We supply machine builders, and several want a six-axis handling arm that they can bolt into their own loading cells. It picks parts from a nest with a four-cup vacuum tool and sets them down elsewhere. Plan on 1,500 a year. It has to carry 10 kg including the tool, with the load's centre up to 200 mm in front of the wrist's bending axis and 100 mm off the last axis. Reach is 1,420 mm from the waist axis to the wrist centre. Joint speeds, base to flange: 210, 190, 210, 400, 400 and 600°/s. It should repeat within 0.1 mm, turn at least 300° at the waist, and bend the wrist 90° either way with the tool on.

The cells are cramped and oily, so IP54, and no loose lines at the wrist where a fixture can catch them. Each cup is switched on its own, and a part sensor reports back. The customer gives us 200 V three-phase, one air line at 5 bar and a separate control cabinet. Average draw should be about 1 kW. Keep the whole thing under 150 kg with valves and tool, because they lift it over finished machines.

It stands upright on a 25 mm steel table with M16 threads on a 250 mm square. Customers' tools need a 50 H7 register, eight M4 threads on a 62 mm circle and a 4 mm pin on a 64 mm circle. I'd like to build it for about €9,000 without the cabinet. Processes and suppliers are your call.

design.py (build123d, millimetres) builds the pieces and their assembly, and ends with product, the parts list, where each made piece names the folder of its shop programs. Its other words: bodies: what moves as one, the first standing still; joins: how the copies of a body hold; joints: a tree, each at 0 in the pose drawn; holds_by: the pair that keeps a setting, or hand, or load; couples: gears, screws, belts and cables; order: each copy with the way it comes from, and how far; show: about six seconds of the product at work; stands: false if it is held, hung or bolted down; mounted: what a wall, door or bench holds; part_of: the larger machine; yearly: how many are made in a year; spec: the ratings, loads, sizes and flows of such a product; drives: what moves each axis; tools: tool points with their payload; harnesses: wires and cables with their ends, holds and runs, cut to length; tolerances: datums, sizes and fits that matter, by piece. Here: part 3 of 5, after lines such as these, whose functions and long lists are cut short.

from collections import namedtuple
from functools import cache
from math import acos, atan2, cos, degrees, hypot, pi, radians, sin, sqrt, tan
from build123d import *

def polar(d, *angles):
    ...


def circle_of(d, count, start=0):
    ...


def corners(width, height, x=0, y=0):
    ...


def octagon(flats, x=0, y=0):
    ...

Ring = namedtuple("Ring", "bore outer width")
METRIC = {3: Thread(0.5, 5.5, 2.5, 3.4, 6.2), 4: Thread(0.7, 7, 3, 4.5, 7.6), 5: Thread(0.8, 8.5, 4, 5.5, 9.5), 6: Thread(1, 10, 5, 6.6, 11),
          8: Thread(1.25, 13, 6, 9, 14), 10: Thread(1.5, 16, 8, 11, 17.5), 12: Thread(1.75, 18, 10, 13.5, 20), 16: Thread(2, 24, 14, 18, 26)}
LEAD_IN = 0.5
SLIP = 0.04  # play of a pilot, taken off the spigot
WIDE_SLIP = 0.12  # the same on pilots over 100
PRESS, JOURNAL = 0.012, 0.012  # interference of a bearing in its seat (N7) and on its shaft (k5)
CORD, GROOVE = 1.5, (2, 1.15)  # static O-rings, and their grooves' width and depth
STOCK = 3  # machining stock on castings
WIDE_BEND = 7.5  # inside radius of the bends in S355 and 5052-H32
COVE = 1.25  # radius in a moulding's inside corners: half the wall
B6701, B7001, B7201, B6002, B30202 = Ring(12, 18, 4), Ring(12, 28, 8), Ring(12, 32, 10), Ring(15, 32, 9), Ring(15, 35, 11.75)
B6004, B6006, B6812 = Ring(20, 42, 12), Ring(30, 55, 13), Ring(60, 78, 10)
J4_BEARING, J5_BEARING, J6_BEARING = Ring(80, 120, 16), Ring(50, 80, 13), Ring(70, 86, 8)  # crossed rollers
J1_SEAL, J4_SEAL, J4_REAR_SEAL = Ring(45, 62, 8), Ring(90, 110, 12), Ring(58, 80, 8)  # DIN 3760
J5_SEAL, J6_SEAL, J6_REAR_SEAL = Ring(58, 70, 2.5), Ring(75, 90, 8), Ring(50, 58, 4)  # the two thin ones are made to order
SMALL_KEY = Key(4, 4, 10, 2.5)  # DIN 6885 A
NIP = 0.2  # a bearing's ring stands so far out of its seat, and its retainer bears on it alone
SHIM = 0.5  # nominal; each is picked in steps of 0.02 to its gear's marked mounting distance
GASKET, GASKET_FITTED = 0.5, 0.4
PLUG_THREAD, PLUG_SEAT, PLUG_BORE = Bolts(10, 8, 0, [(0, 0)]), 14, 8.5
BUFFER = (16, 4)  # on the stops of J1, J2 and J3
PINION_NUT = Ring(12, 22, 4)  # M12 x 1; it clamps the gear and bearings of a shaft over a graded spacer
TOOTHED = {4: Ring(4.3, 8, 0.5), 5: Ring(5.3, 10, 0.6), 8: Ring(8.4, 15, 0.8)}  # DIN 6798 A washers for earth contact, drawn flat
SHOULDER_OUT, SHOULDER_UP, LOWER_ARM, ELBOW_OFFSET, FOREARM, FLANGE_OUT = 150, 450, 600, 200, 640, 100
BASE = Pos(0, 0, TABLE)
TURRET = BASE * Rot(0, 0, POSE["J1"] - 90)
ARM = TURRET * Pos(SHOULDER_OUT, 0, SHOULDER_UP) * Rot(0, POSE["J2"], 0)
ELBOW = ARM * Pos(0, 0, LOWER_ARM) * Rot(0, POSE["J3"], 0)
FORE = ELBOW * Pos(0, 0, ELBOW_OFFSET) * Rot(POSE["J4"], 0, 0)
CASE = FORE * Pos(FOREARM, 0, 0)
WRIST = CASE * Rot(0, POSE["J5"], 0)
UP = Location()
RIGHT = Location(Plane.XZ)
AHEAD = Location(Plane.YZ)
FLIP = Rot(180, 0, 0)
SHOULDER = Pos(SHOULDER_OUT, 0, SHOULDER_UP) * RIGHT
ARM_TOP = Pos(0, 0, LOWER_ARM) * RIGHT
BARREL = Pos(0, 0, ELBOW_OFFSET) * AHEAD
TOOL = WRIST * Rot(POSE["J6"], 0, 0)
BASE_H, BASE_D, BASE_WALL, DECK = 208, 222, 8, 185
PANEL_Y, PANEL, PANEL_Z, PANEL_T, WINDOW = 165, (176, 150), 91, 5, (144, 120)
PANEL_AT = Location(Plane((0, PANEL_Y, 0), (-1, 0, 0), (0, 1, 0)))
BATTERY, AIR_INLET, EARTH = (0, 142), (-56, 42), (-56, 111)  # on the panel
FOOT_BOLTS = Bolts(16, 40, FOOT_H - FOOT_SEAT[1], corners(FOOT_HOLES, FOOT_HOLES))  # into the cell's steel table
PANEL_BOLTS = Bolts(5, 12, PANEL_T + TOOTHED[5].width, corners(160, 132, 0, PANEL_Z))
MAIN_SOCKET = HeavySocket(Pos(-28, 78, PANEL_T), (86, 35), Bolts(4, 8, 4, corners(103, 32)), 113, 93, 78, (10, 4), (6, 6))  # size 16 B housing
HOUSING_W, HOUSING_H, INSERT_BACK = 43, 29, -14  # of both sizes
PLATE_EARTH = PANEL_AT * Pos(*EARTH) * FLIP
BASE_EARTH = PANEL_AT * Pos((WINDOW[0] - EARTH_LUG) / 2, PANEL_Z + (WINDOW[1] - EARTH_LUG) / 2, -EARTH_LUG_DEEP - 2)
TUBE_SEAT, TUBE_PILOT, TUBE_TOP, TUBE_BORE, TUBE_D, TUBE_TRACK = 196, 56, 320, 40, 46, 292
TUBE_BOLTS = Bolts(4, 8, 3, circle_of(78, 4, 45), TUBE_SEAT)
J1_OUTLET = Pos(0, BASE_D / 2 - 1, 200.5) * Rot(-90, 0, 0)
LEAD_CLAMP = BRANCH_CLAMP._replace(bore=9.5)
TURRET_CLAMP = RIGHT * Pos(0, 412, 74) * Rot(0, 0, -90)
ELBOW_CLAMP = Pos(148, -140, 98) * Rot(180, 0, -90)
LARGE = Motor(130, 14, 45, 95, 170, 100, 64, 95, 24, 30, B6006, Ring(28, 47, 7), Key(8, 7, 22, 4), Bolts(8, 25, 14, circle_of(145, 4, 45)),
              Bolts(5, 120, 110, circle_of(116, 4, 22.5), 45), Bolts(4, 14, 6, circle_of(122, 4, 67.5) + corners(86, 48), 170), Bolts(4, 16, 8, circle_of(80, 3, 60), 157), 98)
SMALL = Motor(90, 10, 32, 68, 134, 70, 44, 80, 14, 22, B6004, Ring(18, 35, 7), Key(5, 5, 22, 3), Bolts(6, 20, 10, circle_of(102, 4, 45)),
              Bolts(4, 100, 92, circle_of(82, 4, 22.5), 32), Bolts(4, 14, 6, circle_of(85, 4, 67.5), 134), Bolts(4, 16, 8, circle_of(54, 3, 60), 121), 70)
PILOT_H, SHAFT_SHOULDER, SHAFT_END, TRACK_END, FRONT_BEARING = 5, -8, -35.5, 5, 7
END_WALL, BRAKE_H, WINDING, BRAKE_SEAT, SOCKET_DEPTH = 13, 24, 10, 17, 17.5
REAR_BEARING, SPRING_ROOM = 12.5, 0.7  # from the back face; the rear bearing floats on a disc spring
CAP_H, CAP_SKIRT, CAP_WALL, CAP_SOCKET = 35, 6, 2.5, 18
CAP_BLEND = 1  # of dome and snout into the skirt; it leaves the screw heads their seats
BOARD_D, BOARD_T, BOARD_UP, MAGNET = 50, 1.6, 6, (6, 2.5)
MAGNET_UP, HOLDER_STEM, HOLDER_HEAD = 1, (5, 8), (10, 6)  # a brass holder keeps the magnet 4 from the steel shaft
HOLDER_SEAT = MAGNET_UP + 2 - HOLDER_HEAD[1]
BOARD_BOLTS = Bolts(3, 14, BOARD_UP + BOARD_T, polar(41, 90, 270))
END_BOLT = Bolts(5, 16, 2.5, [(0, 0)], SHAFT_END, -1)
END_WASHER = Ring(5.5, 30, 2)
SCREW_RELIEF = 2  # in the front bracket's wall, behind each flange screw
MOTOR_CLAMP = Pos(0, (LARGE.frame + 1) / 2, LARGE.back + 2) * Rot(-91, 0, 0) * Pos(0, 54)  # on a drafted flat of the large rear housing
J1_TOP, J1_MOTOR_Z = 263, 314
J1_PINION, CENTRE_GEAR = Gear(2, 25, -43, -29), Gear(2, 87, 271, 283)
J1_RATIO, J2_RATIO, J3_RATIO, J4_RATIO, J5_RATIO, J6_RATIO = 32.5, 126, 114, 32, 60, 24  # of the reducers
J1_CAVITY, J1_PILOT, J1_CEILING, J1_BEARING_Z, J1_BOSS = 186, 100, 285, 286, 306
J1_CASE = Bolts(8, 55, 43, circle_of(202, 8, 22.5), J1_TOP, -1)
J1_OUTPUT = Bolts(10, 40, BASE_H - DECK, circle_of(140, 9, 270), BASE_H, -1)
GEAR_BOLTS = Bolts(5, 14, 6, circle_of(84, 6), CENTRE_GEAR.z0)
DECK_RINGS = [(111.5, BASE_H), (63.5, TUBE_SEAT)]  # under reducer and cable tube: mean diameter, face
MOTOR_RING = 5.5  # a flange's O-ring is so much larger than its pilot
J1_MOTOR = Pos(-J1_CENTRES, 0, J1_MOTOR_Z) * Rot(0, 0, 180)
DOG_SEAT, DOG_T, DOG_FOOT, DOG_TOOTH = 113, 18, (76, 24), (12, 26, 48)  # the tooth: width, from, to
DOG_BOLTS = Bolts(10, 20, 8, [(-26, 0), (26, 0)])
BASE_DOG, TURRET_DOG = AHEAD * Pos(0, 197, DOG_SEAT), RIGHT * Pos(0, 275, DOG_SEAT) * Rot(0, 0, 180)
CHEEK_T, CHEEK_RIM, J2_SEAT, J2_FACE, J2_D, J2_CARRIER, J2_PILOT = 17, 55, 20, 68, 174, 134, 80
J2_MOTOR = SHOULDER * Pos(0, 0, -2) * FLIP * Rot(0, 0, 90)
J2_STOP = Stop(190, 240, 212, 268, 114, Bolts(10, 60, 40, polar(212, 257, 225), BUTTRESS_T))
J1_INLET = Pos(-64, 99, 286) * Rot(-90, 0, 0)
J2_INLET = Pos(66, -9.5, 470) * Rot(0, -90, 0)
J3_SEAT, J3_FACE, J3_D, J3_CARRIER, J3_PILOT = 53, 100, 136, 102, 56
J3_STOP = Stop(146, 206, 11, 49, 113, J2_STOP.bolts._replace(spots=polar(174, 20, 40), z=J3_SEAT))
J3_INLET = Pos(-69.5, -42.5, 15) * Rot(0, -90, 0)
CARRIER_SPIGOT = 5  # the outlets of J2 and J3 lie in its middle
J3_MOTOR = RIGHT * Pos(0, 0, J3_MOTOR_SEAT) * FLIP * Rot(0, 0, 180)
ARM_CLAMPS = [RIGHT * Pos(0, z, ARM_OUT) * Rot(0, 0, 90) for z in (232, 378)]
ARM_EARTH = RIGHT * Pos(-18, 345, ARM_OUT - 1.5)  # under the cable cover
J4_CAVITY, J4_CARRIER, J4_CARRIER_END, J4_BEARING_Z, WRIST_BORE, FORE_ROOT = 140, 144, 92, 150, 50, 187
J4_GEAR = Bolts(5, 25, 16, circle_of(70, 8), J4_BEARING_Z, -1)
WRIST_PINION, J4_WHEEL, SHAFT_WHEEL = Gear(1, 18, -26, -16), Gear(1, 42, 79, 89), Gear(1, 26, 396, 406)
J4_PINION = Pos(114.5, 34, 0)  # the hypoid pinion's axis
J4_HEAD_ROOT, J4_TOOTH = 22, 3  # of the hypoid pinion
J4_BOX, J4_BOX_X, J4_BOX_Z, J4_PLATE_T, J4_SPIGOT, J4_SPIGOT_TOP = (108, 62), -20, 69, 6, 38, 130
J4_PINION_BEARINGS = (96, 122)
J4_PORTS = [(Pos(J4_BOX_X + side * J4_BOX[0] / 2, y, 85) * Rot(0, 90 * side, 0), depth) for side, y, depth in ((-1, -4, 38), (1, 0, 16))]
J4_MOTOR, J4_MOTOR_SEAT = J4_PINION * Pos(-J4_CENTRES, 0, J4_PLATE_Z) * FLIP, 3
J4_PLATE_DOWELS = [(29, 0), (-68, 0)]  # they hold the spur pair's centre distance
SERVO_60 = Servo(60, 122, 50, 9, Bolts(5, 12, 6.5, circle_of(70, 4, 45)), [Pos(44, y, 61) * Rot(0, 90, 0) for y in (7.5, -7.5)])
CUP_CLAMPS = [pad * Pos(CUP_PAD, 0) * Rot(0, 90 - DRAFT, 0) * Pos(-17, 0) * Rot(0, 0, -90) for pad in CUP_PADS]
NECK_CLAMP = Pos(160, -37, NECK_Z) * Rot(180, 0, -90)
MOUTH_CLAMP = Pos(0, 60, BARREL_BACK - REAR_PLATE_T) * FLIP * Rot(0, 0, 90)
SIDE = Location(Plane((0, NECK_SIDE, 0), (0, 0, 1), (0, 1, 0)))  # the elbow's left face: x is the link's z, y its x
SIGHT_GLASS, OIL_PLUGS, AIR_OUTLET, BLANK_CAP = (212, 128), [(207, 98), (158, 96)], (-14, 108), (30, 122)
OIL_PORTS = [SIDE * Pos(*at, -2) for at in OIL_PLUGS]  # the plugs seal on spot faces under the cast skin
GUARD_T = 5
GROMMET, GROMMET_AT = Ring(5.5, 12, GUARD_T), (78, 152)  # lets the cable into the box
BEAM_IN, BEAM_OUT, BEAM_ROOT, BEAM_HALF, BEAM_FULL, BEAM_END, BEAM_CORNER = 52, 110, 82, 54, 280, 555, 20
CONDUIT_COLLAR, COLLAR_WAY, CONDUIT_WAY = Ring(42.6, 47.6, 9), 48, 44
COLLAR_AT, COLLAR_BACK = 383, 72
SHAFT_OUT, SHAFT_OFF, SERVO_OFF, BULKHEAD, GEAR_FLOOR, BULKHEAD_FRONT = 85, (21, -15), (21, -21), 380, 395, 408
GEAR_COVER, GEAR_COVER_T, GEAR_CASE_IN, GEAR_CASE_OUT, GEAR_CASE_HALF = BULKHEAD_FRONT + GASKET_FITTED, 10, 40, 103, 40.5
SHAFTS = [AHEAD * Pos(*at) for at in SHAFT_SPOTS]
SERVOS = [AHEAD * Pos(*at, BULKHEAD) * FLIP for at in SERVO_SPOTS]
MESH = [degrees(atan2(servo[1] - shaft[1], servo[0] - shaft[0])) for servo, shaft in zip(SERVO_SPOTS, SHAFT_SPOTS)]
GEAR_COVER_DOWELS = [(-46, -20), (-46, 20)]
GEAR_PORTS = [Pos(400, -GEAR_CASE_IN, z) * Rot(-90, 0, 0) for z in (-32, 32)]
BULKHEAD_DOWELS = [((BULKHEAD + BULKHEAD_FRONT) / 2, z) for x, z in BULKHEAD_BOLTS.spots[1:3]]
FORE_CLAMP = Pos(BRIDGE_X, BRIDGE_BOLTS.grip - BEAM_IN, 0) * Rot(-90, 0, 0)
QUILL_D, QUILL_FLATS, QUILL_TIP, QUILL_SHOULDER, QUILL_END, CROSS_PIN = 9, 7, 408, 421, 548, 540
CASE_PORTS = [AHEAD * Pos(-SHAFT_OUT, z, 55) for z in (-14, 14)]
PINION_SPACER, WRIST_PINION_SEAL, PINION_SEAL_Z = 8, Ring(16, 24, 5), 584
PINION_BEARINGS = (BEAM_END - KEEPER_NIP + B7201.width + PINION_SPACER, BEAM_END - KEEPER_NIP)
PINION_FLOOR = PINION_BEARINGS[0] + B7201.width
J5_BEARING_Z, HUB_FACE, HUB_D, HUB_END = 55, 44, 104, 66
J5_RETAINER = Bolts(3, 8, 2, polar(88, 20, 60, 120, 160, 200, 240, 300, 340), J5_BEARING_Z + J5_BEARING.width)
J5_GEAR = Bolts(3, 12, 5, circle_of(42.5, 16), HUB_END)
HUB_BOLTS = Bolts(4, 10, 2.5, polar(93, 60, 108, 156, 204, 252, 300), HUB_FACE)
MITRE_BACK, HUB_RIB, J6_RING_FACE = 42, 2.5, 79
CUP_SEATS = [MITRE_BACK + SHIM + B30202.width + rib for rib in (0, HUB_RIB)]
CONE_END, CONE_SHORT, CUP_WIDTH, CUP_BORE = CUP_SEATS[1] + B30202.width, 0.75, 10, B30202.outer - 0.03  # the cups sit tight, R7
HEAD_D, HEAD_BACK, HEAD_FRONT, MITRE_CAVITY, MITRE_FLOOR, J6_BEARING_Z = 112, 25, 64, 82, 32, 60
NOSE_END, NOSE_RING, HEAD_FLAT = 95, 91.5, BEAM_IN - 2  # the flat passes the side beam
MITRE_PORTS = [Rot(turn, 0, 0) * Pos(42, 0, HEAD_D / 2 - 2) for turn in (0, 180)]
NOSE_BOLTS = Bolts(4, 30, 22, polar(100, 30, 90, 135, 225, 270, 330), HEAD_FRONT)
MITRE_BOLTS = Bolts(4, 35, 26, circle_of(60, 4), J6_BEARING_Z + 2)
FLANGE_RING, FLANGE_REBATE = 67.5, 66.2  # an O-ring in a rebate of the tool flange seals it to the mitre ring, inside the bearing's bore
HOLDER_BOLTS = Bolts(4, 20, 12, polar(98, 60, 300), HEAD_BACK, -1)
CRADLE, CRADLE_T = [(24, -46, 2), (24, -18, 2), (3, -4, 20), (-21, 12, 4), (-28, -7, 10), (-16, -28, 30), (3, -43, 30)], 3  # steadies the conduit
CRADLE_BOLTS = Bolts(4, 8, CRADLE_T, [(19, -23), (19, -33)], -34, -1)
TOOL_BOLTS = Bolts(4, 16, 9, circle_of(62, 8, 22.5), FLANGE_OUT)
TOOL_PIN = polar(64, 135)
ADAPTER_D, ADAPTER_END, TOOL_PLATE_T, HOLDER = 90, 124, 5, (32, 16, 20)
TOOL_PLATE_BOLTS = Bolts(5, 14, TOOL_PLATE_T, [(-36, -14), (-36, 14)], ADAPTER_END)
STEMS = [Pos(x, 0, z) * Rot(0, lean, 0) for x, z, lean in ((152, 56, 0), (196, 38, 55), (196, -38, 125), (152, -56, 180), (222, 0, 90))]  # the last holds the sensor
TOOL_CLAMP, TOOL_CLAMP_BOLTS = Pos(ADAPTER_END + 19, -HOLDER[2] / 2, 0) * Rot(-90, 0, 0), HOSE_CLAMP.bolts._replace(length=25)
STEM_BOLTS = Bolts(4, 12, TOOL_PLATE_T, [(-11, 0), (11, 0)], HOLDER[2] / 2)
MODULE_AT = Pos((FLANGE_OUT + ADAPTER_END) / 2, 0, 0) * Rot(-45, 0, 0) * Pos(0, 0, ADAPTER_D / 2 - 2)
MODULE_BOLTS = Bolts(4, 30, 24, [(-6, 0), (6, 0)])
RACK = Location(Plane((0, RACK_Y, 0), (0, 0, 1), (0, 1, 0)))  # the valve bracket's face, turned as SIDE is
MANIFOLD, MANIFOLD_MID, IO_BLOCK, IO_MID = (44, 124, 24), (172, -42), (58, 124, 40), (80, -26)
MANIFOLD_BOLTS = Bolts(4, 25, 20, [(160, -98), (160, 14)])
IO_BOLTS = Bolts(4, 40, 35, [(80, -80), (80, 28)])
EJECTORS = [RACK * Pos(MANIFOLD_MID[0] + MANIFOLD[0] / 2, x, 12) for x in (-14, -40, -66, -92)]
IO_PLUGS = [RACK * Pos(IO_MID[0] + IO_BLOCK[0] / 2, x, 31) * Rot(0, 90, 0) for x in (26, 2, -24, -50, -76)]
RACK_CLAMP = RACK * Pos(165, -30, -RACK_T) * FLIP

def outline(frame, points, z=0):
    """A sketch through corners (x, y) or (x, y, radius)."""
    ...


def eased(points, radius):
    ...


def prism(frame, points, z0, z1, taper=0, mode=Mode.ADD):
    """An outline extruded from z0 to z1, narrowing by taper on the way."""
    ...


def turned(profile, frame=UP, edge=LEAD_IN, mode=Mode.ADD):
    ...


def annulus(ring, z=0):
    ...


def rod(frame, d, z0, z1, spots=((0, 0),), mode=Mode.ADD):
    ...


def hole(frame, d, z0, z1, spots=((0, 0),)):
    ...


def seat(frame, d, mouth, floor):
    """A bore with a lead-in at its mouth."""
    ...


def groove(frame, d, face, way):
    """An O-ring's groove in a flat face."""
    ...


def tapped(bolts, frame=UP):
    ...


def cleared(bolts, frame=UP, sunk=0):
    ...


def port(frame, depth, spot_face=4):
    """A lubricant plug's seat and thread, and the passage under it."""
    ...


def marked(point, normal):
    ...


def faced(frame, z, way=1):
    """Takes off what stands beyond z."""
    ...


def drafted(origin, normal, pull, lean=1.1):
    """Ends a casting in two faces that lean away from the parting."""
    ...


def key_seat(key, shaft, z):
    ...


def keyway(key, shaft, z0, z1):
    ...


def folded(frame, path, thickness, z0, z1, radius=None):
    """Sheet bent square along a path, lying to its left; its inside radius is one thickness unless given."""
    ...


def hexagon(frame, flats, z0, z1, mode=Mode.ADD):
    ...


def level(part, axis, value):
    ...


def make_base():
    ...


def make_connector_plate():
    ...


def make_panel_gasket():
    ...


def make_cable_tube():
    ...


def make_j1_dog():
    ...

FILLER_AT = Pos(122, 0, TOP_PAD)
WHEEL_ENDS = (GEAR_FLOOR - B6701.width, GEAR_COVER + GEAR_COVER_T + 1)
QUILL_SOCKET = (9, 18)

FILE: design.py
J5_HUB = [(76, HUB_FACE - 1.5), (MITRE_CAVITY - SLIP, HUB_FACE - 1.5), (MITRE_CAVITY - SLIP, HUB_FACE), (HUB_D, HUB_FACE), (HUB_D, BEAM_IN - 1), (J5_SEAL.bore, BEAM_IN - 1),
          (J5_SEAL.bore, J5_BEARING_Z), (J5_BEARING.bore, J5_BEARING_Z), (J5_BEARING.bore, HUB_END), (CUP_BORE, HUB_END), (CUP_BORE, CUP_SEATS[1]),
          (30, CUP_SEATS[1]), (30, CUP_SEATS[0]), (CUP_BORE, CUP_SEATS[0]), (CUP_BORE, HUB_FACE), (76, HUB_FACE)]


def make_j5_hub():
    with BuildPart() as hub:
        turned(J5_HUB)
        cleared(HUB_BOLTS, sunk=5)
        tapped(J5_GEAR)
    return hub.part


@cache
def wrist_housing_form():
    with BuildPart() as form:
        with BuildPart():
            rod(AHEAD, HEAD_D, HEAD_BACK - 4, HEAD_FRONT + 4)
            drafted((HEAD_BACK - STOCK, 0, 0), (-1, 0, 0), (0, 0, 1))
        with BuildPart():
            rod(RIGHT, HUB_D + 2, HEAD_BACK - 4, HUB_FACE + 4)
            drafted((0, STOCK - HEAD_BACK, 0), (0, 1, 0), (0, 0, 1))
            drafted((0, -HUB_FACE - STOCK, 0), (0, -1, 0), (0, 0, 1))
        drafted((HEAD_FRONT + STOCK, 0, 0), (1, 0, 0), (0, 0, 1))
        drafted((0, -HEAD_FLAT - STOCK, 0), (0, -1, 0), (0, 0, 1))
    return form.part

def make_wrist_housing():
    with BuildPart() as housing:
        add(wrist_housing_form())
        faced(AHEAD, HEAD_FRONT)
        faced(RIGHT, HEAD_FLAT)
        hole(RIGHT, HUB_D + 3, HUB_FACE, HEAD_FLAT)
        prism(UP, corners(100, 100, HEAD_BACK - 50, 50 - HEAD_BACK), -60, 60, mode=Mode.SUBTRACT)
        seat(RIGHT, MITRE_CAVITY, HUB_FACE, MITRE_FLOOR)
        hole(AHEAD, MITRE_CAVITY, MITRE_FLOOR, HEAD_FRONT)
        seat(AHEAD, J6_BEARING.outer, HEAD_FRONT, J6_BEARING_Z)
        seat(AHEAD, J6_REAR_SEAL.outer, MITRE_FLOOR, MITRE_FLOOR - J6_REAR_SEAL.width)
        hole(AHEAD, CONDUIT_WAY, HEAD_BACK, MITRE_FLOOR)
        groove(AHEAD, NOSE_RING, HEAD_FRONT + NIP, -1)
        for bolts, frame in ((HUB_BOLTS, RIGHT), (NOSE_BOLTS, AHEAD), (HOLDER_BOLTS, AHEAD)):
            tapped(bolts, frame)
        for frame in MITRE_PORTS:
            port(frame, 15)
        marked((0, 4 - HUB_FACE, HUB_D / 2 + 1), (0, 0, 1))
    return housing.part


COLLAR_SEAT = HEAD_BACK - CONDUIT_COLLAR.width - 0.1


def make_conduit_holder():
    side = [(-25, 27, 20), (20, 52, 7), (-CRADLE_BOLTS.z, 42, 7)]
    with BuildPart() as holder:
        prism(UP, side + [(x, -y, r) for x, y, r in side[::-1]], HEAD_BACK - HOLDER_BOLTS.grip, HEAD_BACK)
        seat(UP, CONDUIT_WAY, HEAD_BACK - HOLDER_BOLTS.grip, HEAD_BACK)
        seat(UP, COLLAR_WAY, HEAD_BACK, COLLAR_SEAT)
        cleared(HOLDER_BOLTS)
        tapped(CRADLE_BOLTS, AHEAD.inverse() * RIGHT)
    return holder.part


def make_conduit_cradle():
    with BuildPart() as cradle:
        prism(UP, CRADLE, CRADLE_BOLTS.z - CRADLE_T, CRADLE_BOLTS.z)
        hole(UP, 5, CRADLE_BOLTS.z - CRADLE_T, CRADLE_BOLTS.z, [(-10, -24)])  # for a tie
        cleared(CRADLE_BOLTS)
    return cradle.part


J6_SHOULDER = J6_BEARING_Z + J6_BEARING.width
FLANGE_HOUSING = [(J6_BEARING.outer, HEAD_FRONT + NIP), (HEAD_D, HEAD_FRONT + NIP), (HEAD_D, NOSE_END, 1), (J6_SEAL.outer, NOSE_END), (J6_SEAL.outer, NOSE_END - J6_SEAL.width),
                  (82, NOSE_END - J6_SEAL.width), (82, J6_SHOULDER), (J6_BEARING.outer, J6_SHOULDER)]


def make_flange_housing():
    with BuildPart() as housing:
        turned(FLANGE_HOUSING)
        prism(UP, corners(20, 80, -HEAD_FLAT - 10), HEAD_FRONT, NOSE_END, mode=Mode.SUBTRACT)
        cleared(NOSE_BOLTS, sunk=12)
        marked((HEAD_D / 2, 0, NOSE_END - 3), (1, 0, 0))
    return housing.part


TOOL_FLANGE = [(WRIST_BORE, J6_BEARING_Z + 2.2), (FLANGE_REBATE, J6_BEARING_Z + 2.2), (FLANGE_REBATE, MITRE_BOLTS.z + GROOVE[1]), (J6_BEARING.bore, MITRE_BOLTS.z + GROOVE[1]),
               (J6_BEARING.bore, J6_SHOULDER), (J6_SEAL.bore, J6_SHOULDER), (J6_SEAL.bore, FLANGE_OUT), (WRIST_BORE, FLANGE_OUT)]


def make_tool_flange():
    with BuildPart() as flange:  # bore 50 H7, eight M4 and a 4 H7 pin hole
        turned(TOOL_FLANGE)
        cleared(MITRE_BOLTS, sunk=12)
        tapped(TOOL_BOLTS)
        hole(UP, 4, FLANGE_OUT - 6, FLANGE_OUT, TOOL_PIN)
        marked((J6_SEAL.bore / 2, 0, (NOSE_END + FLANGE_OUT) / 2), (1, 0, 0))
    return flange.part


# ======== Tool

TOOL_ADAPTER = [(42, FLANGE_OUT - 3), (WRIST_BORE - SLIP, FLANGE_OUT - 3), (WRIST_BORE - SLIP, FLANGE_OUT), (ADAPTER_D, FLANGE_OUT), (ADAPTER_D, ADAPTER_END), (42, ADAPTER_END)]


def make_tool_adapter():
    with BuildPart() as adapter:
        turned(TOOL_ADAPTER)
        faced(AHEAD.inverse() * MODULE_AT, 0)
        cleared(TOOL_BOLTS, sunk=15)
        hole(UP, 4, FLANGE_OUT, FLANGE_OUT + 5, TOOL_PIN)
        tapped(TOOL_PLATE_BOLTS)
        tapped(MODULE_BOLTS, AHEAD.inverse() * MODULE_AT)
    return adapter.part


def make_tool_plate():
    face = -HOLDER[2] / 2
    with BuildPart() as plate:
        folded(UP, [(234, face), (ADAPTER_END, face), (ADAPTER_END, -44)], TOOL_PLATE_T, -66, 66, WIDE_BEND)
        for side in (1, -1):
            prism(RIGHT, [(120, side * 28), (137, side * 28, 2), (137, side * 70), (120, side * 70)], 0, 50, mode=Mode.SUBTRACT)
            prism(RIGHT, [(168, side * 70), (200, side * 54, 8), (240, side * 10), (240, side * 70)], 0, 50, mode=Mode.SUBTRACT)
        for stem in STEMS:
            cleared(STEM_BOLTS, stem * RIGHT)
        cleared(TOOL_PLATE_BOLTS, AHEAD)
        tapped(TOOL_CLAMP_BOLTS, TOOL_CLAMP)
    return plate.part


def make_stem_holder():
    with BuildPart() as holder:
        prism(UP, eased(corners(HOLDER[0], HOLDER[2]), 2), -HOLDER[1] / 2, HOLDER[1] / 2)
        hole(UP, 10, -HOLDER[1] / 2, HOLDER[1] / 2)
        tapped(STEM_BOLTS, RIGHT)
    return holder.part


# ======== Servo motors

def flange_outline(m):
    half, cut = m.frame / 2, m.frame / 2 - m.frame // 10
    return [(half, -cut), (half, cut), (cut, half), (-cut, half), (-half, cut), (-half, -cut), (-cut, -half), (cut, -half)]


def power_socket_at(m):
    return Pos(m.frame / 2 - 2, 0, (m.stack + WINDING + m.back - END_WALL - BRAKE_H) / 2) * Rot(0, 90, 0)


def encoder_socket_at(m):
    return Pos(m.frame / 2 - 3, 0, m.back + CAP_SOCKET) * Rot(0, 90, 0)


def front_bracket_form(m):
    floor = FRONT_BEARING + m.bearing.width + 2
    with BuildPart() as form:
        prism(UP, flange_outline(m), -2, m.flange, 1.1)
        prism(UP, octagon(m.frame - 1), m.flange, m.front + 2, 1.1)
        for angle in range(45, 360, 90):
            prism(Rot(0, 0, angle), eased(corners(20, METRIC[m.mount.size].head + 8, (m.frame - 1) / 2 - SCREW_RELIEF + 10), 4), m.flange, m.front + 3, -1.1, Mode.SUBTRACT)
        turned([(0, -2), (m.pilot + 5, -2), (m.pilot + 4, -PILOT_H - 2), (0, -PILOT_H - 2)], edge=0)
        turned([(0, floor), (m.cavity - 6, floor, 2), (m.cavity - 4, m.front + 2), (0, m.front + 2)], edge=0, mode=Mode.SUBTRACT)
    return form.part


def front_bracket(m):
    floor = FRONT_BEARING + m.bearing.width
    with BuildPart() as bracket:
        add(front_bracket_form(m))
        faced(UP, m.front)
        faced(UP, 0, -1)
        turned([(0, 0), (m.pilot - SLIP, 0, 0), (m.pilot - SLIP, -PILOT_H), (0, -PILOT_H)])
        seat(UP, m.cavity, m.front, floor)
        seat(UP, m.bearing.outer - PRESS, floor, FRONT_BEARING)
        seat(UP, m.seal.outer, -PILOT_H, FRONT_BEARING)
        groove(UP, m.pilot + MOTOR_RING, 0, 1)
        cleared(m.mount)
        tapped(m.tie)
    return bracket.part


def rear_housing_form(m):
    floor = m.back - END_WALL - 2
    with BuildPart() as form:
        prism(UP, octagon(m.frame + 1), m.back + 2, m.stack - 2, 1)
        turned([(0, floor), (m.cavity - 7, floor, 2), (m.cavity - 3, m.stack - 2), (0, m.stack - 2)], edge=0, mode=Mode.SUBTRACT)
    return form.part


def rear_housing(m):
    floor = m.back - END_WALL
    with BuildPart() as housing:
        add(rear_housing_form(m))
        faced(UP, m.back)
        faced(UP, m.stack, -1)
        seat(UP, m.cavity, m.stack, floor)
        seat(UP, B6002.outer + 0.02, floor, m.back - REAR_BEARING + B6002.width + SPRING_ROOM)
        hole(UP, 19, floor, m.back)
        cleared(m.tie, sunk=16)
        cleared(m.brake, sunk=6)
        tapped(m.cap)
        tapped(BOARD_BOLTS, Pos(0, 0, m.back))
        hole(power_socket_at(m), 26, 0, 4)
        hole(power_socket_at(m), 16, 0, -18)
        if m is LARGE:
            tapped(LEAD_CLAMP.bolts, MOTOR_CLAMP)
    return housing.part


def motor_shaft_steps(m):
    """Diameter, from and to: gear seat, seal track, front journal, collar, rotor seat, brake seat, rear journal."""
    collar, brake, rear = FRONT_BEARING + m.bearing.width, m.back - END_WALL - BRAKE_H, m.back - REAR_BEARING
    return [(m.shaft, SHAFT_END, SHAFT_SHOULDER), (m.seal.bore, SHAFT_SHOULDER, TRACK_END), (m.bearing.bore + JOURNAL, TRACK_END, collar), (m.bearing.bore + 6, collar, m.front),
            (m.seat, m.front, brake), (BRAKE_SEAT, brake, rear), (B6002.bore + JOURNAL, rear, m.back + HOLDER_SEAT)]


def motor_shaft_profile(m):
    return [(0, SHAFT_END)] + [(d, z) for d, *ends in motor_shaft_steps(m) for z in ends] + [(0, m.back + HOLDER_SEAT)]


def motor_keys(m):
    return [(m.key, m.shaft, (SHAFT_END + SHAFT_SHOULDER) / 2), (SMALL_KEY, BRAKE_SEAT, m.back - END_WALL - BRAKE_H + 8)]


def motor_shaft(m):
    with BuildPart() as shaft:
        turned(motor_shaft_profile(m))
        for key in motor_keys(m):
            key_seat(*key)
        tapped(END_BOLT)
        hole(UP, HOLDER_STEM[0] + 0.1, m.back + HOLDER_SEAT - HOLDER_STEM[1] - 1, m.back)
    return shaft.part


MAGNET_HOLDER = [(0, -HOLDER_STEM[1]), (HOLDER_STEM[0], -HOLDER_STEM[1]), (HOLDER_STEM[0], 0), (HOLDER_HEAD[0], 0), HOLDER_HEAD, (0, HOLDER_HEAD[1])]


def make_magnet_holder():
    with BuildPart() as holder:
        turned(MAGNET_HOLDER)
        hole(UP, MAGNET[0] + 0.1, MAGNET_UP - HOLDER_SEAT, HOLDER_HEAD[1])
    return holder.part


def cap_body(m, inset):
    rim, top = m.back + GASKET_FITTED, m.back + CAP_H - inset
    with BuildPart() as skirt:
        prism(UP, eased(octagon(m.frame - 2 * inset), 6 - inset), rim, m.back + CAP_SKIRT - inset, 1)
        if inset:
            fillet(level(skirt, Axis.Z, m.back + CAP_SKIRT - inset), COVE)
    with BuildPart() as dome:
        prism(UP, eased(octagon(m.dome - 2 * inset), 14 - inset), rim, top, 10)
        fillet(level(dome, Axis.Z, top), 4 - inset)
        for x, y in m.cap.spots[4:]:  # scallops round the inner screws
            turned([(0, m.back + CAP_SKIRT - inset), (10 + 2 * inset, m.back + CAP_SKIRT - inset), (12 + 2 * inset, top), (0, top)], Pos(x, y), 0, Mode.SUBTRACT)
    length = m.frame / 2 - 3 - inset
    with BuildPart() as snout:  # for the socket
        prism(UP, eased(corners(length, m.frame // 5 + 6 - 2 * inset, length / 2), max(4 - inset, 2)), rim, top - 4, 1)
        if inset:
            fillet(level(snout, Axis.Z, top - 4), COVE)
    for feature in (skirt, dome, snout):
        add(feature.part)


def encoder_cap_form(m):
    with BuildPart() as form:
        cap_body(m, 0)
        ledge = form.faces().filter_by(Plane.XY).sort_by(Axis.Z)[1]
        fillet(ledge.inner_wires().edges(), CAP_BLEND)
        prism(encoder_socket_at(m), [(CAP_SOCKET - 2, -9.5), (CAP_SOCKET - 2, 9.5), (-9.5, 9.2, 9), (-9.5, -9.2, 9)], -2, 0)  # its flat seat
    return form.part


def encoder_cap_room(m):
    with BuildPart() as room:
        cap_body(m, CAP_WALL)
        for x, y in m.cap.spots:
            turned([(0, m.back), (14, m.back), (14.4, m.back + CAP_SKIRT), (0, m.back + CAP_SKIRT)], Pos(x, y), 0, Mode.SUBTRACT)
        rod(UP, METRIC[4].clearance, m.back + GASKET_FITTED, m.back + CAP_SKIRT, m.cap.spots)
    return room.part


def cap_gasket(m):
    with BuildPart() as gasket:
        prism(UP, eased(octagon(m.frame), 6), m.back, m.back + GASKET)
        hole(UP, BOARD_D, m.back, m.back + GASKET)
        cleared(m.cap)
    return gasket.part


def encoder_cap(m):
    with BuildPart() as cap:
        add(encoder_cap_form(m))
        add(encoder_cap_room(m), mode=Mode.SUBTRACT)
        hole(encoder_socket_at(m), 12.3, -5, 1)
    return cap.part


def make_large_front_bracket():
    return front_bracket(LARGE)


def make_small_front_bracket():
    return front_bracket(SMALL)


def make_large_rear_housing():
    return rear_housing(LARGE)


def make_small_rear_housing():
    return rear_housing(SMALL)


def make_large_motor_shaft():
    return motor_shaft(LARGE)


def make_small_motor_shaft():
    return motor_shaft(SMALL)


def make_large_encoder_cap():
    return encoder_cap(LARGE)


def make_small_encoder_cap():
    return encoder_cap(SMALL)


def make_large_cap_gasket():
    return cap_gasket(LARGE)


def make_small_cap_gasket():
    return cap_gasket(SMALL)


def make_encoder_board():
    with BuildPart() as board:
        rod(UP, BOARD_D, 0, BOARD_T)
        hole(UP, 3.2, 0, BOARD_T, BOARD_BOLTS.spots)
    return board.part


# ======== Bought parts

def make_stator(m):
    bore, spigot, coil = m.rotor + 1.5, m.cavity - SLIP, m.cavity - 4
    with BuildPart() as stator:
        prism(UP, octagon(m.frame - 1), m.front, m.stack)
        rod(UP, spigot, m.front - 3, m.stack + 3)
        turned([(bore + 3, m.front - WINDING), (coil, m.front - WINDING), (coil, m.stack + WINDING), (bore + 3, m.stack + WINDING)], edge=2)  # potted end windings
        hole(UP, bore, 0, m.back)
        cleared(m.tie)
    return stator.part


def make_ring(ring, z=0, edge=0):
    with BuildPart() as part:
        turned(annulus(ring, z), edge=edge)
    return part.part


def make_rotor(m):
    return make_ring(Ring(m.seat + SLIP, m.rotor, m.stack - m.front), m.front, LEAD_IN)


def make_brake(m):
    z = m.back - END_WALL - BRAKE_H
    with BuildPart() as brake:
        turned(annulus(Ring(29, m.cavity - 4, BRAKE_H), z))
        hole(UP, m.cavity - 14, z + 5, z + 8.2)
        tapped(m.brake)
    return brake.part


def make_brake_disc(m):
    z = m.back - END_WALL - BRAKE_H
    with BuildPart() as disc:
        rod(UP, 27, z, z + 16)
        rod(UP, m.cavity - 16, z + 5.1, z + 8.1)
        hole(UP, BRAKE_SEAT + SLIP, z, z + 16)
        keyway(SMALL_KEY, BRAKE_SEAT, z, z + 16)
    return disc.part


def make_bearing(ring, rollers=False):
    section, pitch, middle = ring.outer - ring.bore, (ring.outer + ring.bore) / 2, ring.width / 2
    gap, r = (1, 0.27 * ring.width) if rollers else (0.36 * section, min(0.15 * section, 0.35 * ring.width))
    with BuildPart() as row:
        if rollers:
            turned([(pitch - 2 * r, middle), (pitch, middle - r), (pitch + 2 * r, middle), (pitch, middle + r)], edge=0)
        else:
            with Locations((0, 0, middle)):
                Torus(pitch / 2, r)
    with BuildPart() as outer:
        turned(annulus(ring._replace(bore=pitch + gap / 2)), edge=0.3)
        add(row.part, mode=Mode.SUBTRACT)
    with BuildPart() as inner:
        turned(annulus(ring._replace(outer=pitch - gap / 2)), edge=0.3)
        add(row.part)
    return outer.part, inner.part


def make_taper_bearing():
    bore, outer, width = B30202
    with BuildPart() as cup:
        turned([(27, 0), (outer, 0), (outer, CUP_WIDTH), (32, CUP_WIDTH)])
    with BuildPart() as cone:
        turned([(bore, CONE_SHORT), (20, CONE_SHORT), (20, 3), (28, 2), (31.5, 9), (24, 10), (24, width), (bore, width)])
    return cup.part, cone.part


def make_lip_seal(ring):
    d, outer, b = ring
    with BuildPart() as seal:
        turned([(d + 1, 0), (outer, 0), (outer, b), (outer - 3, b), (outer - 3, b / 4), (d + 3, b / 4), (d + 3, 0.9 * b), (d, 0.8 * b), (d, 0.6 * b)], edge=0)
    return seal.part


O_RING_CORD, J1_O_RING, J2_O_RING, J3_O_RING = 2, J1_CAVITY - 1.5, 122, 88  # mean diameters


def make_o_ring(d, cord=O_RING_CORD):
    with BuildPart() as ring:
        Torus(d / 2, cord / 2)
    return ring.part


def make_bearing_spring():
    with BuildPart() as spring:
        turned([(20.4, SPRING_ROOM), (20.4, SPRING_ROOM - 0.35), (31.2, -0.2), (31.2, 0.15)], edge=0)
    return spring.part


def carrier_body(d, z0, z1, play=0, mode=Mode.ADD):
    rod(UP, d + play, z0, z1, mode=mode)
    for z in (z0 + 10, z1 - 10):
        rod(UP, d + 4 + play, z - 2 - play / 2, z + 2 + play / 2, mode=mode)


def make_j1_reducer_case():
    with BuildPart() as case:
        turned([(170, BASE_H + 2), (BASE_D, BASE_H + 2), (BASE_D, J1_TOP), (J1_CAVITY - WIDE_SLIP, J1_TOP), (J1_CAVITY - WIDE_SLIP, J1_TOP + 6), (172, J1_TOP + 6), (172, 256), (170, 256)])
        carrier_body(170, BASE_H, 256, 0.1, Mode.SUBTRACT)
        turned(annulus(Ring(J1_CAVITY - 3, J1_CAVITY + 1, 2.7), J1_TOP + 1.65), edge=0, mode=Mode.SUBTRACT)
        cleared(J1_CASE, sunk=10)
    return case.part


def make_j1_reducer_carrier():
    with BuildPart() as carrier:
        carrier_body(170, BASE_H, 256)
        turned([(0, BASE_H - 4), (J1_PILOT - SLIP, BASE_H - 4), (J1_PILOT - SLIP, BASE_H, 0), (0, BASE_H)])
        turned([(0, BASE_H - 4), (50, BASE_H - 4), (47, BASE_H - 1), (47, 256), (0, 256)], edge=0, mode=Mode.SUBTRACT)
        hole(UP, 8, BASE_H - 4, 256, circle_of(82, 3, 90))  # the grease passes here
        hole(UP, 66.1, 236, 256)
        hole(UP, 36, 250, 256, circle_of(116, 3, 30))  # crankshaft bearings
        tapped(J1_OUTPUT)
    return carrier.part


def make_j1_reducer_input():
    with BuildPart() as hub:
        turned([(48, 236.1), (66, 236.1), (66, 258), (100, 258), (100, CENTRE_GEAR.z0), (66 - SLIP, CENTRE_GEAR.z0), (66 - SLIP, J1_BEARING_Z), (B6812.bore, J1_BEARING_Z),
                (B6812.bore, J1_BEARING_Z + B6812.width), (48, J1_BEARING_Z + B6812.width)])
        tapped(GEAR_BOLTS)
    return hub.part


def make_reducer_case(d, carrier, bolts, face, m, o_ring):
    with BuildPart() as case:
        turned([(m.shaft + 26, bolts.z - 4), (m.pilot - SLIP, bolts.z - 4), (m.pilot - SLIP, bolts.z), (d, bolts.z), (d, face - 2), (m.shaft + 26, face - 2)])
        carrier_body(carrier, bolts.z + 7, face, 0.1, Mode.SUBTRACT)
        hole(UP, carrier, bolts.z + 6, face)
        turned(annulus(Ring(o_ring - 2.7, o_ring + 2.7, 1.5), bolts.z), edge=0, mode=Mode.SUBTRACT)
        cleared(bolts, sunk=10)
    return case.part


def end_washer(m):
    return END_WASHER._replace(outer=m.shaft + 6)


def make_reducer_carrier(d, pilot, back, bolts, m):
    with BuildPart() as carrier:
        carrier_body(d, back + 7, bolts.z)
        turned([(0, bolts.z), (pilot - SLIP, bolts.z, 0), (pilot - SLIP, bolts.z + CARRIER_SPIGOT), (0, bolts.z + CARRIER_SPIGOT)])
        port(Pos(0, 0, bolts.z + CARRIER_SPIGOT), 16, 0)
        hole(UP, m.shaft + 19, back, bolts.z - 10)
        hole(UP, d / 5, back, back + 12, circle_of(0.64 * d, 3, 30))  # crankshaft bearings
        tapped(bolts)
    return carrier.part


def make_input_gear(m):
    with BuildPart() as gear:
        turned([(m.shaft + 8, -52), (m.shaft + 18, -52), (m.shaft + 18, SHAFT_SHOULDER), (m.shaft, SHAFT_SHOULDER), (m.shaft, SHAFT_END - 0.5), (m.shaft + 8, SHAFT_END - 0.5)])
        keyway(m.key, m.shaft, -52, SHAFT_SHOULDER)
    return gear.part


def make_servo_case(servo):
    half, (power, encoder) = servo.frame / 2, (mouth.position for mouth in servo.sockets)
    with BuildPart() as case:
        prism(UP, eased(corners(servo.frame, servo.frame), 2), 0, servo.mount.grip)
        prism(UP, octagon(servo.frame), servo.mount.grip, servo.length)
        rod(UP, servo.pilot - SLIP, -2.5, 0)
        if servo is SERVO_60:
            prism(UP, corners(20, 20 + power.Y - encoder.Y, power.X - 10), power.Z - 10, power.Z + 10)
        else:  # two angled sockets on one foot
            prism(UP, [(half - 1, -7), (power.X, encoder.Y), (power.X, 7), (half - 1, 7)], power.Z - 14, power.Z - 2)
            for mouth, d in zip(servo.sockets, (16, 10)):
                rod(mouth, d, -16, 0)
        cleared(servo.mount._replace(spots=circle_of(2 * hypot(*servo.mount.spots[0]), 4, 45)), sunk=servo.length)
        hole(UP, servo.shaft + 0.06, -3, 70)
        hole(UP, half + 1, 14.9, 60.1)
    return case.part


def make_servo_rotor(servo):
    with BuildPart() as rotor:
        rod(UP, servo.shaft, WRIST_PINION.z0, 69)
        rod(UP, servo.frame / 2, 15, 60)
        prism(UP, corners(1, 8, servo.shaft / 2), WRIST_PINION.z0, -6, mode=Mode.SUBTRACT)
    return rotor.part


def face_teeth(inner, outer, z0, z1, count):
    """The slanted tooth spaces of a hypoid ring."""
    step = 360 / count
    space = outline(UP, polar(inner - 1, 0, step / 2) + polar(outer + 1, 14 + step / 2, 14), z0).face()
    extrude([Rot(0, 0, k * step) * space for k in range(count)], amount=z1 - z0, dir=(0, 0, 1), mode=Mode.SUBTRACT)


def make_j4_ring_gear():
    with BuildPart() as gear:
        turned([(B6812.bore + SLIP, 134), (96, 134), (96, 126), (132, 126), (132, 138), (92, 138), (92, J4_BEARING_Z - SHIM), (J4_BEARING.bore - SLIP, J4_BEARING_Z - SHIM),
                (J4_BEARING.bore - SLIP, J4_BEARING_Z), (B6812.bore + SLIP, J4_BEARING_Z)], edge=0)
        face_teeth(96, 132, 126, 129, J4_RATIO)
        cleared(J4_GEAR)
    return gear.part


J4_KEY = (SMALL_KEY, B7001.bore, 87)
J4_TAIL, J6_TAIL = J4_WHEEL.z0 - PINION_NUT.width - 2, J6_RING_FACE + PINION_NUT.width + 2  # the threaded ends


def make_j4_hypoid_pinion():
    with BuildPart() as pinion:
        turned([(0, J4_TAIL), (B7001.bore, J4_TAIL), (B7001.bore, J4_SPIGOT_TOP + SHIM), (16, J4_SPIGOT_TOP + SHIM), (16, 143), (J4_HEAD_ROOT, 143), (J4_HEAD_ROOT - 1, 166), (0, 166)])
        key_seat(*J4_KEY)
    return pinion.part


def make_wrist_hypoid_pinion(head, z0, z1):
    tail, collar, neck = QUILL_END - QUILL_SOCKET[1] + 2, PINION_FLOOR + SHIM, PINION_SEAL_Z + WRIST_PINION_SEAL.width + 1
    with BuildPart() as pinion:
        turned([(0, tail), (QUILL_SOCKET[0] - 0.02, tail), (QUILL_SOCKET[0] - 0.02, QUILL_END), (B7201.bore, QUILL_END), (B7201.bore, collar), (WRIST_PINION_SEAL.bore, collar),
                (WRIST_PINION_SEAL.bore, neck), (12, neck + 3), (12, z0 - 2), (head, z0), (head - 0.5, z1), (0, z1)], edge=0.3)
        hole(AHEAD, 3, -8, 8, [(0, CROSS_PIN)])
    return pinion.part


def make_j5_ring_gear():
    with BuildPart() as gear:
        turned([(B30202.outer + 1, HUB_END + 0.2), (J5_BEARING.bore - SLIP, HUB_END + 0.2), (J5_BEARING.bore - SLIP, J5_RETAINER.z + SHIM), (60, J5_RETAINER.z + SHIM), (60, 73.5), (90, 73.5), (90, 78.5),
                (60, 78.5), (60, 75.5), (49, 75.5), (49, HUB_END + J5_GEAR.grip), (B30202.outer + 1, HUB_END + J5_GEAR.grip)], edge=0)
        face_teeth(60, 90, 77, 78.5, J5_RATIO)
        cleared(J5_GEAR)
    return gear.part


def splines(play, mode):
    """Six straight splines join the J6 ring gear to the mitre shaft."""
    for angle in range(0, 360, 60):
        prism(Rot(0, 0, angle), corners(2.7 + 2 * play, 3.5 + play, B30202.bore / 2), CONE_END + 1 - play, J6_RING_FACE, mode=mode)


def make_j6_ring_gear():
    with BuildPart() as gear:
        turned([(B30202.bore, CONE_END + SHIM), (23, CONE_END + SHIM), (23, 76), (56, 76), (56, 80), (34, 80), (34, J6_RING_FACE), (B30202.bore, J6_RING_FACE)], edge=0)
        face_teeth(34, 56, 78.7, 80, J6_RATIO)
        splines(0, Mode.ADD)
    return gear.part


MITRE_CONE = [(64, 32.5), (78, 39.5), (74, MITRE_BACK)]


def make_mitre_shaft():
    shoulder = J6_RING_FACE - 1
    with BuildPart() as gear:
        turned([(0, 32.5), *MITRE_CONE, (B30202.bore, MITRE_BACK), (B30202.bore, shoulder), (PINION_NUT.bore, shoulder), (PINION_NUT.bore, J6_TAIL), (0, J6_TAIL)])
        splines(SLIP, Mode.SUBTRACT)
    return gear.part


def make_mitre_ring():
    with BuildPart() as gear:
        turned([(46, 29), (J6_REAR_SEAL.bore, 29), (J6_REAR_SEAL.bore, 32.5), *MITRE_CONE, (74, J6_BEARING_Z - SHIM), (J6_BEARING.bore - SLIP, J6_BEARING_Z - SHIM),
                (J6_BEARING.bore - SLIP, MITRE_BOLTS.z), (46, MITRE_BOLTS.z)])
        tapped(MITRE_BOLTS)
    return gear.part


@cache
def make_screw(size, length):
    with BuildPart() as screw:
        turned([(0, -length), (size, -length), (size, 0), (METRIC[size].head, 0), (METRIC[size].head, size, size / 10), (0, size)], edge=0)
        hexagon(UP, METRIC[size].socket, 0.45 * size, size, Mode.SUBTRACT)
    return screw.part


def make_set_screw():
    with BuildPart() as screw:
        rod(UP, 3, -4, 0)
        hexagon(UP, 1.5, -1.5, 0, Mode.SUBTRACT)
    return screw.part


def make_pin(d, length):
    with BuildPart() as pin:
        turned([(0, 0), (d, 0), (d, length), (0, length)], edge=0.3)
    return pin.part


def make_key(key):
    with BuildPart() as part:
        with BuildSketch():
            SlotOverall(key.length, key.width)
        extrude(amount=key.height)
    return part.part


def make_nut(thread, flats, height):
    with BuildPart() as nut:
        hexagon(UP, flats, 0, height)
        hole(UP, thread, 0, height)
    return nut.part


def make_lock_nut():
    with BuildPart() as nut:
        turned([(PINION_NUT.bore, 0), (PINION_NUT.outer, 0), (PINION_NUT.outer, PINION_NUT.width - 1), (17, PINION_NUT.width), (PINION_NUT.bore, PINION_NUT.width)], edge=0)
        for angle in range(0, 360, 90):
            prism(Rot(0, 0, angle), corners(4, 3, PINION_NUT.outer / 2), 0, PINION_NUT.width, mode=Mode.SUBTRACT)
    return nut.part


def make_shim(bore, outer):
    return make_ring(Ring(bore + 0.1, outer, SHIM))


def make_grommet():
    bore, hole_d, wall = GROMMET
    with BuildPart() as grommet:
        turned([(bore, -2), (hole_d - 1, -2), (hole_d + 2, 0, 0), (hole_d, 0), (hole_d, wall), (hole_d + 5, wall, 0), (hole_d + 5, wall + 2), (bore, wall + 2)])
    return grommet.part


def make_cable_boot():
    """An open bell on the tube's rim, as wide as its bore: the plugs pass it, and the trunk turns freely in it."""
    cuff = J1_SEAL.bore
    with BuildPart() as boot:
        turned([(cuff, -9), (cuff + 6, -9), (cuff + 6, 0), (cuff + 9, 8), (cuff + 4, 8), (TUBE_BORE + 2, 5), (TUBE_BORE, 2), (TUBE_BORE, 0), (cuff - 2.4, 0), (cuff - 2.4, -7)], edge=0)  # the cuff is stretched 5%
        fillet(level(boot, Axis.Z, 5), 5)
    return boot.part


def make_screw_plug():
    with BuildPart() as plug:
        turned([(0, -PLUG_THREAD.length), (10, -PLUG_THREAD.length), (10, 0), (13, 0, 0), (13, 3), (0, 3)])
        hexagon(UP, 5, -2, 3, Mode.SUBTRACT)
    return plug.part


def make_sight_glass():
    with BuildPart() as glass:
        turned([(0, -10), (16.1, -10), (16.1, 0), (21, 0, 0), (21, 2, 1), (13, 2), (12, 1), (0, 1)])  # the window lies within a rim
    return glass.part


def make_blanking_cap():
    with BuildPart() as cap:
        turned([(0, 7), (19, 7), (19, -GUARD_T - 3), (21, -GUARD_T - 3), (23.2, -GUARD_T - 0.2), (21.8, -GUARD_T - 0.2), (21.8, 0), (32, 0), (32, 9, 1), (0, 9)], edge=0)
    return cap.part


def make_socket(thread, depth, flats, barrel, height):
    with BuildPart() as socket:
        rod(UP, thread, -depth, 0)
        hexagon(UP, flats, 0, 3)
        rod(UP, barrel, 3, height)
        hole(UP, barrel - 3, 5, height)
        rod(UP, barrel - 7, 5, height - 1)
    return socket.part


def make_heavy_socket(size):
    with BuildPart() as socket:
        prism(UP, eased(corners(size.flange, HOUSING_W), 4), 0, size.bolts.grip)
        prism(UP, eased(corners(size.body, HOUSING_W), 5), 0, HOUSING_H)
        prism(UP, eased(corners(size.insert, 34), 2), INSERT_BACK, 0)
        rod(AHEAD, 6, -size.body / 2 - 4.5, size.body / 2 + 4.5, [(0, 20)])  # pins for the lock lever
        prism(UP, eased(corners(size.insert + 6, 35), 3), 14, HOUSING_H, mode=Mode.SUBTRACT)
        cleared(size.bolts)
    return socket.part


TOOL_PLUG_L, IO_PLUG_L, EJECTOR_BODY, EJECTOR_L, STEM_ENDS = 66, 32, Pos(12, 0, 0) * Rot(0, 0, 38) * Rot(0, 90, 0), 54, (-22, 34)


def make_tool_plug():
    with BuildPart() as plug:
        turned([(0, 16), (30, 16), (30, 4), (40, 4), (40, 22), (35, 22), (35, 26), (39, 26), (39, 44), (32, 46), (32, 58), (18, TOOL_PLUG_L), (0, TOOL_PLUG_L)])
    return plug.part


def make_io_plug():
    with BuildPart() as plug:
        turned([(0, -7), (12, -7), (12, 0), (14, 0), (14, 18), (9, 24), (7, IO_PLUG_L), (0, IO_PLUG_L)])
    return plug.part

def make_air_union(elbow):
    with BuildPart() as union:
        rod(UP, 14, -16, 0)
        hexagon(UP, 17, 0, 5)
        rod(UP, 13, 5, 30 if elbow else 16)
        if elbow:
            turned([(0, -8), (15, -8), (15, 20), (11, 20), (11, 22), (15, 22), (15, 24), (0, 24)], RIGHT * Pos(0, 25))  # with its release collar
            hole(RIGHT, 5, -2, 24, [(0, 25)])
        hole(UP, 5.5, -16, 27)
    return union.part


def make_battery_pack():
    with BuildPart() as pack:
        rod(UP, 26.6, 0, 53.2, [((k - 1.5) * 26.2, 0) for k in range(4)])  # IEC R14 cells in a shrink sleeve
    return pack.part


def make_clamp(clamp):
    with BuildPart() as block:
        prism(UP, eased(corners(clamp.length, 2 * clamp.bolts.spots[1][1] + 11), 2), 0, clamp.bolts.grip)
        hole(AHEAD, clamp.bore, -clamp.length, clamp.length, [(0, clamp.rise)])
        cleared(clamp.bolts)
    return block.part


def make_valve_manifold():
    with BuildPart() as block:
        prism(UP, eased(corners(*MANIFOLD[:2], *MANIFOLD_MID), 2), 0, MANIFOLD[2])
        for port in (RACK.inverse() * place for place in EJECTORS):
            hole(port * AHEAD, 6, -8, 0)
            prism(port, corners(2 * MANIFOLD[0], 1.5, 0, 13), 6, MANIFOLD[2], mode=Mode.SUBTRACT)  # seams between the valves
        cleared(MANIFOLD_BOLTS, sunk=5)
    return block.part


def make_io_block():
    with BuildPart() as block:
        prism(UP, eased(corners(*IO_BLOCK[:2], *IO_MID), 2), 0, IO_BLOCK[2])
        for place in IO_PLUGS:
            hole(RACK.inverse() * place, 12, -9, 0)
        cleared(IO_BOLTS, sunk=5)
    return block.part


def make_ejector():
    with BuildPart() as ejector:
        rod(AHEAD, 6, -8, 10)
        with Locations(EJECTOR_BODY):
            Sphere(7.5)
        turned([(0, 0), (10, 0), (10, 16), (13, 18), (13, 44), (10, 46), (10, 50), (7.5, 50), (7.5, 52), (11, 52), (11, EJECTOR_L), (0, EJECTOR_L)], EJECTOR_BODY)  # with its release collar
        exhaust = EJECTOR_BODY * Pos(0, 0, 32) * Rot(0, 0, 45) * Rot(0, -90, 0)
        rod(exhaust, 7, 0, 11)
        hole(exhaust, 3, 0, 11)
        hole(AHEAD, 3, -8, 13)
        hole(EJECTOR_BODY, 2.5, 0, EJECTOR_L)
    return ejector.part


def make_suction_stem():
    with BuildPart() as stem:
        turned([(2.5, STEM_ENDS[0]), (8, STEM_ENDS[0]), (8, -12), (10, -12), (10, 18), (12, 18), (12, STEM_ENDS[1]), (7, STEM_ENDS[1]), (7, STEM_ENDS[1] + 6), (2.5, STEM_ENDS[1] + 6)])
    return stem.part


def make_suction_cup():
    with BuildPart() as cup:
        turned([(6.8, 0), (18, 0), (19, 16), (26, 20), (26, 24), (23, 24), (14, 16), (14, 8), (6.8, 6)])
    return cup.part


def make_sensor():
    with BuildPart() as sensor:
        turned([(0, -14), (10, -14), (10, 22), (6, 28), (0, 28)])
    return sensor.part


def make_signal_module():
    with BuildPart() as module:
        prism(RIGHT, [(12, 0), (12, 40), (-32, 40, 9), (-32, 15, 4), (-11, 15), (-11, 0)], -15, 15)
        turned([(0, 0), (28, 0), (28, 26), (23, 26), (23, 22), (0, 22)], Pos(-13, 4, 32) * Rot(-45, 0, 0))
        cleared(MODULE_BOLTS, sunk=40)
    return module.part


def make_contact_block():
    with BuildPart() as block:
        prism(UP, eased(corners(26, 34, 25), 2), 10, 44)
    return block.part


# ======== Assembly

def heads(bolts, *frames):
    return [frame * Pos(x, y, bolts.z + bolts.way * bolts.grip) * (UP if bolts.way > 0 else FLIP) for frame in frames for x, y in bolts.spots]


def screws(bolts, *frames):
    return placed(make_screw(bolts.size, bolts.length), heads(bolts, *frames))


def toothed_washers(bolts, *frames):
    return placed(make_ring(TOOTHED[bolts.size]), heads(bolts, *frames), -TOOTHED[bolts.size].width)


def placed(part, frames, z=0):
    return [frame * Pos(0, 0, z) * part for frame in frames]


def buffer_places(frame, stop):
    return [frame * Rot(0, 0, angle) * Pos((stop.inner + stop.outer) / 4 - 1, 0, stop.top - 11) * Rot(turn, 0, 0) for angle, turn in ((stop.start, 90), (stop.end, -90))]


def gap_toward(gear, angle):
    return Rot(0, 0, angle + 180 / gear.teeth)


PLATE_AT = BASE * PANEL_AT
J2_AT, J3_AT, J4_AT, J5_AT, J6_AT = TURRET * SHOULDER, ELBOW * RIGHT, ELBOW * BARREL, CASE * RIGHT, WRIST * AHEAD
BIG_MOTORS, ELBOW_MOTOR = [TURRET * J1_MOTOR, TURRET * J2_MOTOR], ELBOW * J3_MOTOR
MOTORS = [(BIG_MOTORS[0], LARGE), (BIG_MOTORS[1], LARGE), (ELBOW_MOTOR, SMALL)]
BIG_ROTORS = [BIG_MOTORS[0] * Rot(0, 0, 180), BIG_MOTORS[1]]
ROTORS = [(BIG_ROTORS[0], LARGE), (BIG_ROTORS[1], LARGE), (ELBOW_MOTOR, SMALL)]
MOTOR_BACKS = [frame * Pos(0, 0, m.back) for frame, m in MOTORS]
CENTRE_AT, PINION_AT, SIDE_AT = TURRET * gap_toward(CENTRE_GEAR, 180), ELBOW * J4_PINION, ELBOW * SIDE
WHEEL_AT = PINION_AT * gap_toward(J4_WHEEL, 180)
SERVO_ROTORS = [ELBOW * J4_MOTOR] + [FORE * servo * Rot(0, 0, 180 - mesh) for servo, mesh in zip(SERVOS, MESH)]
SHAFTS_AT = [FORE * shaft * gap_toward(SHAFT_WHEEL, mesh) for shaft, mesh in zip(SHAFTS, MESH)]
MIDDLE_CLAMPS = [ARM * place for place in ARM_CLAMPS] + [ELBOW * ELBOW_CLAMP, TURRET * TURRET_CLAMP, ELBOW * NECK_CLAMP]
SMALL_CLAMPS = [ELBOW * RACK_CLAMP, FORE * FORE_CLAMP]
BRANCH_CLAMPS = [ELBOW * place for place in CUP_CLAMPS[:2]]
LEAD_CLAMPS = [motor * MOTOR_CLAMP for motor in BIG_MOTORS] + [ELBOW * CUP_CLAMPS[2]]
HOSE_CLAMPS = [J4_AT * MOUTH_CLAMP, TOOL * TOOL_CLAMP]
COLLARS = [FORE * AHEAD * Pos(0, 0, COLLAR_AT), J6_AT * Pos(0, 0, COLLAR_SEAT + CONDUIT_COLLAR.width / 2)]
EARTHS = [BASE * PLATE_EARTH, BASE * BASE_EARTH, ARM * ARM_EARTH]
STEMS_AT = [TOOL * stem for stem in STEMS]
UNIONS = [PLATE_AT * Pos(*AIR_INLET, PANEL_T), SIDE_AT * Pos(*AIR_OUTLET, GUARD_T)]
DOGS = [BASE * BASE_DOG, TURRET * TURRET_DOG]
BUFFERS = [*(DOGS[0] * Pos(side * DOG_TOOTH[0] / 2, DOG_TOOTH[2] - DOG_T / 2, DOG_T / 2) * Rot(0, 90 * side, 0) for side in (1, -1)), *buffer_places(J2_AT, J2_STOP), *buffer_places(J3_AT, J3_STOP)]
PORTS = [TURRET * J1_INLET, ELBOW * FILLER_AT, *(ELBOW * at for at in OIL_PORTS), BASE * J1_OUTLET, TURRET * J2_INLET, ARM * RIGHT * Pos(0, 0, J2_FACE + CARRIER_SPIGOT),
         ELBOW * J3_INLET, ARM * ARM_TOP * Pos(0, 0, J3_FACE + CARRIER_SPIGOT), *(FORE * at for at in GEAR_PORTS), *(CASE * at for at in CASE_PORTS), *(WRIST * at for at in MITRE_PORTS),
         *(PINION_AT * at for at, depth in J4_PORTS)]
SMALL_DOWELS = [frame * Pos(*at, z) for frame, spots, z in ((PINION_AT, J4_PLATE_DOWELS, J4_BOX_Z), (FORE * AHEAD, GEAR_COVER_DOWELS, BULKHEAD_FRONT), (FORE * RIGHT, BULKHEAD_DOWELS, BEAM_IN))
                for at in spots]
SHIMS = {"Pinion shim": (B7201.bore, 17), "Mitre shim": (B30202.bore, 23), "J4 ring shim": (J4_BEARING.bore, 92), "J5 ring shim": (J5_BEARING.bore, 62), "Mitre ring shim": (J6_BEARING.bore, 76)}

if __name__ == "__main__":
    b6701, b7201, b7001, b6002, b6004, b6006, b6812 = (make_bearing(ring) for ring in (B6701, B7201, B7001, B6002, B6004, B6006, B6812))
    j4_bearing, j5_bearing, j6_bearing = (make_bearing(ring, rollers=True) for ring in (J4_BEARING, J5_BEARING, J6_BEARING))
    b30202, small_key, screw_plug = make_taper_bearing(), make_key(SMALL_KEY), make_screw_plug()
    slim_bearings = [TURRET * Pos(0, 0, J1_BEARING_Z), J4_AT * Pos(0, 0, 90)]
    j4_pinion_bearings = [PINION_AT * Pos(0, 0, z) for z in J4_PINION_BEARINGS]
    wrist_pinion_bearings = [shaft * Pos(0, 0, z) for shaft in SHAFTS_AT for z in PINION_BEARINGS]
    wheel_bearings = [shaft * Pos(0, 0, z) for z in (WHEEL_ENDS[0], GEAR_COVER) for shaft in SHAFTS_AT]
    mitre_bearings = [WRIST * RIGHT * Pos(0, 0, z) * turn for z, turn in zip(CUP_SEATS, (FLIP, UP))]
    assembly = Compound(children=[
        BASE * make_base(),  # Base-1
        *screws(FOOT_BOLTS, BASE),  # Foot bolt
        BASE * make_cable_tube(),  # Cable tube-1
        *screws(TUBE_BOLTS, BASE),  # Cable tube screw
        BASE * Pos(0, 0, TUBE_TOP) * make_cable_boot(),  # Cable boot-1
        *placed(make_j1_dog(), DOGS),  # J1 dog
        *screws(DOG_BOLTS, *DOGS),  # Dog screw
        *placed(make_pin(*BUFFER), BUFFERS),  # Buffer
        BASE * Pos(0, 0, DECK_RINGS[0][1] - GROOVE[1] / 2) * make_o_ring(DECK_RINGS[0][0], CORD),  # Deck O-ring-1
        BASE * Pos(0, 0, DECK_RINGS[1][1] - GROOVE[1] / 2) * make_o_ring(DECK_RINGS[1][0], CORD),  # Tube O-ring-1
        PLATE_AT * make_connector_plate(),  # Connector plate-1
        PLATE_AT * Pos(0, 0, -GASKET) * make_panel_gasket(),  # Panel gasket-1
        *screws(PANEL_BOLTS, PLATE_AT),  # Panel screw
        *toothed_washers(PANEL_BOLTS, PLATE_AT),  # Toothed washer
        PLATE_AT * MAIN_SOCKET.place * make_heavy_socket(MAIN_SOCKET),  # Main socket-1
        *screws(MAIN_SOCKET.bolts, PLATE_AT * MAIN_SOCKET.place),  # Socket screw
